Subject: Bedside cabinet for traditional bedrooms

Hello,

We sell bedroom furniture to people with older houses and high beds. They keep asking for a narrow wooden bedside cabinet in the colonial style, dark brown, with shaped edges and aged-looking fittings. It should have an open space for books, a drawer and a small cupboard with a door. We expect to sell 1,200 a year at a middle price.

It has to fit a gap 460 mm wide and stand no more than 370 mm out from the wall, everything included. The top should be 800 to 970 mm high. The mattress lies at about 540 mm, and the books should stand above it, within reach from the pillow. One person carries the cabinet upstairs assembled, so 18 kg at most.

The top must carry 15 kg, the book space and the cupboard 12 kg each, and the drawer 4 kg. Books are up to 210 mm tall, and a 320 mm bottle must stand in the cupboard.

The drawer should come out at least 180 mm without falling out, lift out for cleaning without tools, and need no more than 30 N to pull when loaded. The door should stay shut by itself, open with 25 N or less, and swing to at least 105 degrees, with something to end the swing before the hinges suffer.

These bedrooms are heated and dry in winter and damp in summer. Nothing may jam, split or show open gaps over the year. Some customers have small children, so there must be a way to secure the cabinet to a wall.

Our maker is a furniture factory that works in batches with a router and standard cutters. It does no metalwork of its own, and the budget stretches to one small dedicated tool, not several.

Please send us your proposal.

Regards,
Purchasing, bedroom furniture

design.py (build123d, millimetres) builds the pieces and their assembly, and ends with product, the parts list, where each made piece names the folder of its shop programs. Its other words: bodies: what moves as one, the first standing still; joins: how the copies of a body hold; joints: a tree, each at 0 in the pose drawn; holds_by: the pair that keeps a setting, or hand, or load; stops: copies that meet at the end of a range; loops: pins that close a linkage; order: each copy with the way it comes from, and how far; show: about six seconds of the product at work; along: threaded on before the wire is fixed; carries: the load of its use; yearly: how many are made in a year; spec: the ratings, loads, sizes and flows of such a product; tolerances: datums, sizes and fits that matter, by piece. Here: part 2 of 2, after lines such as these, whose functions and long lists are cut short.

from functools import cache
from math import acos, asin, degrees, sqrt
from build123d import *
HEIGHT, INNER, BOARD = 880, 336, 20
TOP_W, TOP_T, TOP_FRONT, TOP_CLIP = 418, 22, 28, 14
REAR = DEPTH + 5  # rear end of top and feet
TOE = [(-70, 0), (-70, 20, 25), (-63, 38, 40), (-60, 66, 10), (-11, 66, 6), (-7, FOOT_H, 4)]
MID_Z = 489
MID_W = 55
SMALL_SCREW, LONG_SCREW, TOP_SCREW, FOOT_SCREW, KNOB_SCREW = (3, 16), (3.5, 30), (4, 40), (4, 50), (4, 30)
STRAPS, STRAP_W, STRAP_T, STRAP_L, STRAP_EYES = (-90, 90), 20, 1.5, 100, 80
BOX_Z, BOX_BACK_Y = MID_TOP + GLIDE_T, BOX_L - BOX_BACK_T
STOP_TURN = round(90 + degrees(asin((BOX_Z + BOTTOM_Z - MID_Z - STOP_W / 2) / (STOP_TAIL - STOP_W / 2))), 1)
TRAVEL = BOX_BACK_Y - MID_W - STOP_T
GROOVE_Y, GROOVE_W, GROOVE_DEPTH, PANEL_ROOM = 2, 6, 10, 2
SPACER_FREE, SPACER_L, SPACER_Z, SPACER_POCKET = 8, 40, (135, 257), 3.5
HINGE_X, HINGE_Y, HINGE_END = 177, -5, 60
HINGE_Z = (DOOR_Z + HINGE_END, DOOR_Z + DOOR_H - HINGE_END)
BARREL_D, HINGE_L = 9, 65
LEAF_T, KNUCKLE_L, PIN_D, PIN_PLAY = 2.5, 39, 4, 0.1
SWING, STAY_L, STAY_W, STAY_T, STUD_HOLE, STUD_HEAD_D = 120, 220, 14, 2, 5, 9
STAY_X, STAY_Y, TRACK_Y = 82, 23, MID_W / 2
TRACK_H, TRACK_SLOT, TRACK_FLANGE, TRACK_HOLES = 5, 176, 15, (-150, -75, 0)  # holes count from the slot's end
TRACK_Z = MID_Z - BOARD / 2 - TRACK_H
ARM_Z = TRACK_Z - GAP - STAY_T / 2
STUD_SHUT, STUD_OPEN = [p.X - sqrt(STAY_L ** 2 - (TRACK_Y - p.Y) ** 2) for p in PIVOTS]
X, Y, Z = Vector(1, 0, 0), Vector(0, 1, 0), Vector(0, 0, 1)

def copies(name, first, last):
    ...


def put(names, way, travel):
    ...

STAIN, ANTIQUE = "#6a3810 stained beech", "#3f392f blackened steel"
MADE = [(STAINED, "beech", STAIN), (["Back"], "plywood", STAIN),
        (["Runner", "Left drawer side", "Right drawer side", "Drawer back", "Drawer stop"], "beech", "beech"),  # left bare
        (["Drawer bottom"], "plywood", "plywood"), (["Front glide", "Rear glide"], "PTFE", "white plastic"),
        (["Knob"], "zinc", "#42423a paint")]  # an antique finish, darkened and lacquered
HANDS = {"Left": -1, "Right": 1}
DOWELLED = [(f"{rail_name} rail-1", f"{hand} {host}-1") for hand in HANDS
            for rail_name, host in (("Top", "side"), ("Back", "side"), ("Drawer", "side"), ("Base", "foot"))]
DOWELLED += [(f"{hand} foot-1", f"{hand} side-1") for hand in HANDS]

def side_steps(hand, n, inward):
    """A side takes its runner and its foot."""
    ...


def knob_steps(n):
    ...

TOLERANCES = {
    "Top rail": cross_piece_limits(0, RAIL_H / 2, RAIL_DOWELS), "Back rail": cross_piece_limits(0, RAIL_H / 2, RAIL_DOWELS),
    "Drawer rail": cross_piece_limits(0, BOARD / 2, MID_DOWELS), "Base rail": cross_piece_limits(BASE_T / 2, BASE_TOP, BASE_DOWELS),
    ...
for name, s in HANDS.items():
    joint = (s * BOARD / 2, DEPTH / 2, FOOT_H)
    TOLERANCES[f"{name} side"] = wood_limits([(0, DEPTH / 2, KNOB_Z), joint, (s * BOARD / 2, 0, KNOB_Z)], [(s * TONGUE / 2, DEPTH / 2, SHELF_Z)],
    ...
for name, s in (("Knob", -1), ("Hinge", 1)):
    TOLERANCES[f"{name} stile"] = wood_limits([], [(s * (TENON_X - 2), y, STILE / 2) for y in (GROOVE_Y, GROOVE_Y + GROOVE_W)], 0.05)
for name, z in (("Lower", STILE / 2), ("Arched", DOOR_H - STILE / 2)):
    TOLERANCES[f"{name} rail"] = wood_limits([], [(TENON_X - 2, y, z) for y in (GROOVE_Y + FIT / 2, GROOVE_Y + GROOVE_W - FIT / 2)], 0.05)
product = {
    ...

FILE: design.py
    "pieces": {
        **{name: {"folder": name.lower().replace(" ", "_"), "material": material, "finish": finish}
           for names, material, finish in MADE for name in names},
        **{name: {"bought": "WOOD 3x16"} for name in ("Back screw", "Hinge screw", "Strike screw", "Stay screw", "Glide screw")},
        "Runner screw": {"bought": "WOOD 3.5x30"},
        **{name: {"bought": f"pan-head wood screw DIN 7996 {d}x{length}", "material": "steel", "finish": "zinc steel",
                  "threads": [{"male": True, "d": d, "pitch": -0.45 * d, "from": [0, 0, -length / 3], "to": [0, 0, -length]}]}
           for name, (d, length) in (("Top screw", TOP_SCREW), ("Stop screw", TOP_SCREW), ("Strap screw", TOP_SCREW),
                                     ("Foot screw", FOOT_SCREW), ("Catch screw", SMALL_SCREW))},
        "Knob screw": {"bought": "ISO7045 M4x30"},
        "Washer": {"bought": "ISO7089 M4"},
        "Wave washer": {"bought": "DIN137 M4"},  # keeps knobs and turn-button tight when the wood shrinks; drawn flat
        "Dowel": {"bought": "fluted beech dowel 8 x 32", "material": "beech", "finish": "beech"},
        "Magnetic catch": {"bought": "magnetic cabinet catch 20 N", "material": "ABS", "finish": "brown plastic", "grams": 18},
        "Strike": {"bought": "strike plate for a magnetic catch 18 x 40", "material": "steel", "finish": "zinc steel"},
        **{name: {"bought": f"cranked cabinet hinge with fixed pin and finials, {HINGE_L} x {LEAF_T}", "material": "steel", "finish": ANTIQUE}
           for name in ("Case hinge leaf", "Door hinge leaf")},
        **{name: {"bought": f"cabinet door stay {STAY_L}, arm with bracket", "material": "steel", "finish": ANTIQUE}
           for name in ("Stay arm", "Stay bracket")},
        "Stay track": {"bought": f"track for a cabinet door stay {STAY_L}", "material": "steel", "finish": ANTIQUE},
        "Panel spacer": {"bought": f"self-adhesive foam rubber panel spacer {SPACER_FREE} x {GROOVE_W} x {SPACER_L}",
                         "material": "foam", "finish": "black foam"},
        "Wall strap": {"bought": f"furniture anti-tip strap {STRAP_W} x {STRAP_L}, 1 kN, with two steel eyelets; wall screw and plug in its pack",
                       "material": "polyester webbing", "finish": "black fabric", "grams": 4},
    },
    "bodies": {
        "case": ["Left side-1"],
        "drawer": ["Drawer front-1", "Left drawer side-1", "Right drawer side-1", "Drawer back-1", "Drawer bottom-1",
                   *copies("Rear glide", 1, 2), *copies("Glide screw", 3, 4), "Knob-1", "Washer-9", "Wave washer-1", "Knob screw-1"],
        "button": ["Drawer stop-1"],
        "door": ["Hinge stile-1", "Knob stile-1", "Arched rail-1", "Lower rail-1", "Door panel-1", *copies("Panel spacer", 1, 4),
                 "Knob-2", "Washer-10", "Wave washer-2", "Knob screw-2", "Strike-1", *copies("Strike screw", 1, 2),
                 *copies("Door hinge leaf", 1, 2), *copies("Hinge screw", 5, 8), "Stay bracket-1", *copies("Stay screw", 4, 5)],
        "stay": ["Stay arm-1"],
    },
    "joins": [
        *[[f"Dowel-{2 * k + n}", piece, "glue"] for k, pair in enumerate(DOWELLED) for piece in pair for n in (1, 2)],
        *[[board, f"{hand} side-1", "glue"] for board in ("Shelf-1", "Cupboard floor-1") for hand in HANDS],
        *[[f"Drawer {end}-1", f"{hand} drawer side-1", "glue"] for end in ("front", "back") for hand in HANDS],
        *[[f"{a} rail-1", f"{b} stile-1", "glue"] for a in ("Arched", "Lower") for b in ("Hinge", "Knob")],
        ["Door panel-1", "Lower rail-1", "rests"],  # it floats unglued, shut in by the groove on all four edges
        *[[f"Panel spacer-{n}", f"{name} stile-1", "glue"] for n, name in enumerate(("Knob", "Knob", "Hinge", "Hinge"), 1)],
    ],
    "joints": [
        {"name": "drawer", "type": "slide", "on": "case", "moves": "drawer", "at": [0, 0, BOX_Z], "axis": [0, -1, 0], "range": [0, TRAVEL]},
        {"name": "button", "type": "hinge", "on": "case", "moves": "button", "at": [0, MID_W, MID_Z], "axis": [0, 1, 0],
         "range": [-STOP_TURN, STOP_TURN], "holds_by": ["Drawer stop-1", "Drawer rail-1"]},
        {"name": "door", "type": "hinge", "on": "case", "moves": "door", "at": [HINGE_X, HINGE_Y, HINGE_Z[0]], "axis": [0, 0, 1],
         "range": [0, SWING], "holds_by": ["Magnetic catch-1", "Strike-1"]},
        {"name": "stay", "type": "hinge", "on": "door", "moves": "stay", "at": [STAY_X, STAY_Y, ARM_Z], "axis": [0, 0, 1]},
    ],
    "loops": [{"between": ["case", "stay"], "type": "slot", "at": [STUD_SHUT, TRACK_Y, TRACK_Z], "axis": [0, 0, 1], "along": [1, 0, 0]}],
    "stops": [
        {"joint": "drawer", "at": 0, "between": ["Drawer front-1", "Drawer rail-1"]},
        {"joint": "drawer", "at": TRAVEL, "between": ["Drawer back-1", "Drawer stop-1"]},
        *[{"joint": "button", "at": s * STOP_TURN, "between": ["Drawer stop-1", "Drawer bottom-1"]} for s in (-1, 1)],
        {"joint": "door", "at": 0, "between": ["Strike-1", "Magnetic catch-1"]},
        {"joint": "door", "at": SWING, "between": ["Stay arm-1", "Stay track-1"]},
    ],
    "order": [
        *side_steps("Left", 1, X),
        put(copies("Dowel", 1, 8), X, 30),
        put(["Shelf-1", "Cupboard floor-1", "Top rail-1", "Back rail-1", "Drawer rail-1"], X, 30), put(["Base rail-1"], X, 360),
        put(copies("Dowel", 9, 16), X, 30),
        {"group": "right side", "steps": side_steps("Right", 2, -X)}, put(["@right side"], X, 40),
        put(["Top-1"], Z, 30), put(copies("Washer", 5, 8), -Z, 20), put(copies("Top screw", 1, 4), -Z, 60),
        # Case, door and drawer are glued up in bare wood; they are sanded flush and lacquered before their fittings go on.
        put(copies("Front glide", 1, 2), -Y, 60), put(["Glide screw-1"], X, 30), put(["Glide screw-2"], -X, 30),
        put(["Magnetic catch-1"], X, 30), put(copies("Catch screw", 1, 2), X, 30),
        put(["Stay track-1"], -Z, 20), put(copies("Stay screw", 1, 3), -Z, 30),
        *[put([f"Case hinge leaf-{n}", f"Door hinge leaf-{n}"], -Y, 50) for n in (1, 2)], put(copies("Hinge screw", 1, 4), -X, 30),
        {"group": "door", "steps": [
            {"put": ["Hinge stile-1"]}, put(copies("Panel spacer", 3, 4), -X, 20),
            put(["Lower rail-1"], -X, 50), put(["Door panel-1"], -X, 270), put(["Arched rail-1"], Z, 100),
            {"group": "knob stile", "steps": [{"put": ["Knob stile-1"]}, put(copies("Panel spacer", 1, 2), X, 20)]}, put(["@knob stile"], -X, 50),
            *knob_steps(2), put(["Strike-1"], Y, 20), put(copies("Strike screw", 1, 2), Y, 30)]},
        {"group": "drawer", "steps": [
            {"put": ["Left drawer side-1"]}, put(["Drawer front-1", "Drawer back-1"], X, 30), put(["Drawer bottom-1"], X, 340),
            put(["Right drawer side-1"], X, 30), *knob_steps(1), put(copies("Rear glide", 1, 2), Z, 20), put(copies("Glide screw", 3, 4), Z, 30)]},
        # Door, stay and turn-button are screwed on through the open back.
        put(["@door"], -Y, 60), put(copies("Hinge screw", 5, 8), Y, 30),
        {"put": ["Stay arm-1", "Stay bracket-1"], "path": [[STUD_OPEN - TRACK_SLOT - STUD_SHUT, 0, 0], [0, 0, -10], [0, 300, 0]]},
        put(copies("Stay screw", 4, 5), Y, 30),
        put(["@drawer"], -Y, 320),
        put(["Drawer stop-1"], -Z, 40), put(["Washer-11"], Y, 20), put(["Wave washer-3"], Y, 20), put(["Stop screw-1"], Y, 50),
        put(["Back-1"], Y, 30), put(copies("Back screw", 1, 9), Y, 30),
        put(copies("Wall strap", 1, 2), Y, 20), put(copies("Washer", 12, 13), Y, 20), put(copies("Strap screw", 1, 2), Y, 50),
    ],
    "show": [{"move": {"drawer": TRAVEL}, "seconds": 1.5}, {"move": {"door": SWING}, "seconds": 1.5},
             {"move": {"door": 0}, "seconds": 1.5}, {"move": {"drawer": 0}, "seconds": 1.5}],
    "carries": [{"on": ["Top-1"], "newtons": 200}, {"on": ["Shelf-1"], "newtons": 150},
                {"on": ["Cupboard floor-1"], "newtons": 150}, {"on": ["Drawer bottom-1"], "newtons": 50}],
    "tolerances": TOLERANCES,
    "spec": {"size": [TOP_W, REAR - TOE[0][0], HEIGHT], "grams": 16250,
             # A hand forces the door past its end, tugs the drawer against its stop, or leans on the door; a wall strap pulls on its screw.
             "loads": [{"joint": "door", "newtons": 60}, {"joint": "drawer", "newtons": 200},
                       {"on": "Knob-2", "newtons": 200, "way": [0, 0, -1]}, {"on": "Strap screw-1", "newtons": 300, "way": [0, 1, 0]}],
             "work": [{"drive": "drawer", "by": "hand", "out": "drawer", "travel": TRAVEL, "newtons": 20}]},
}
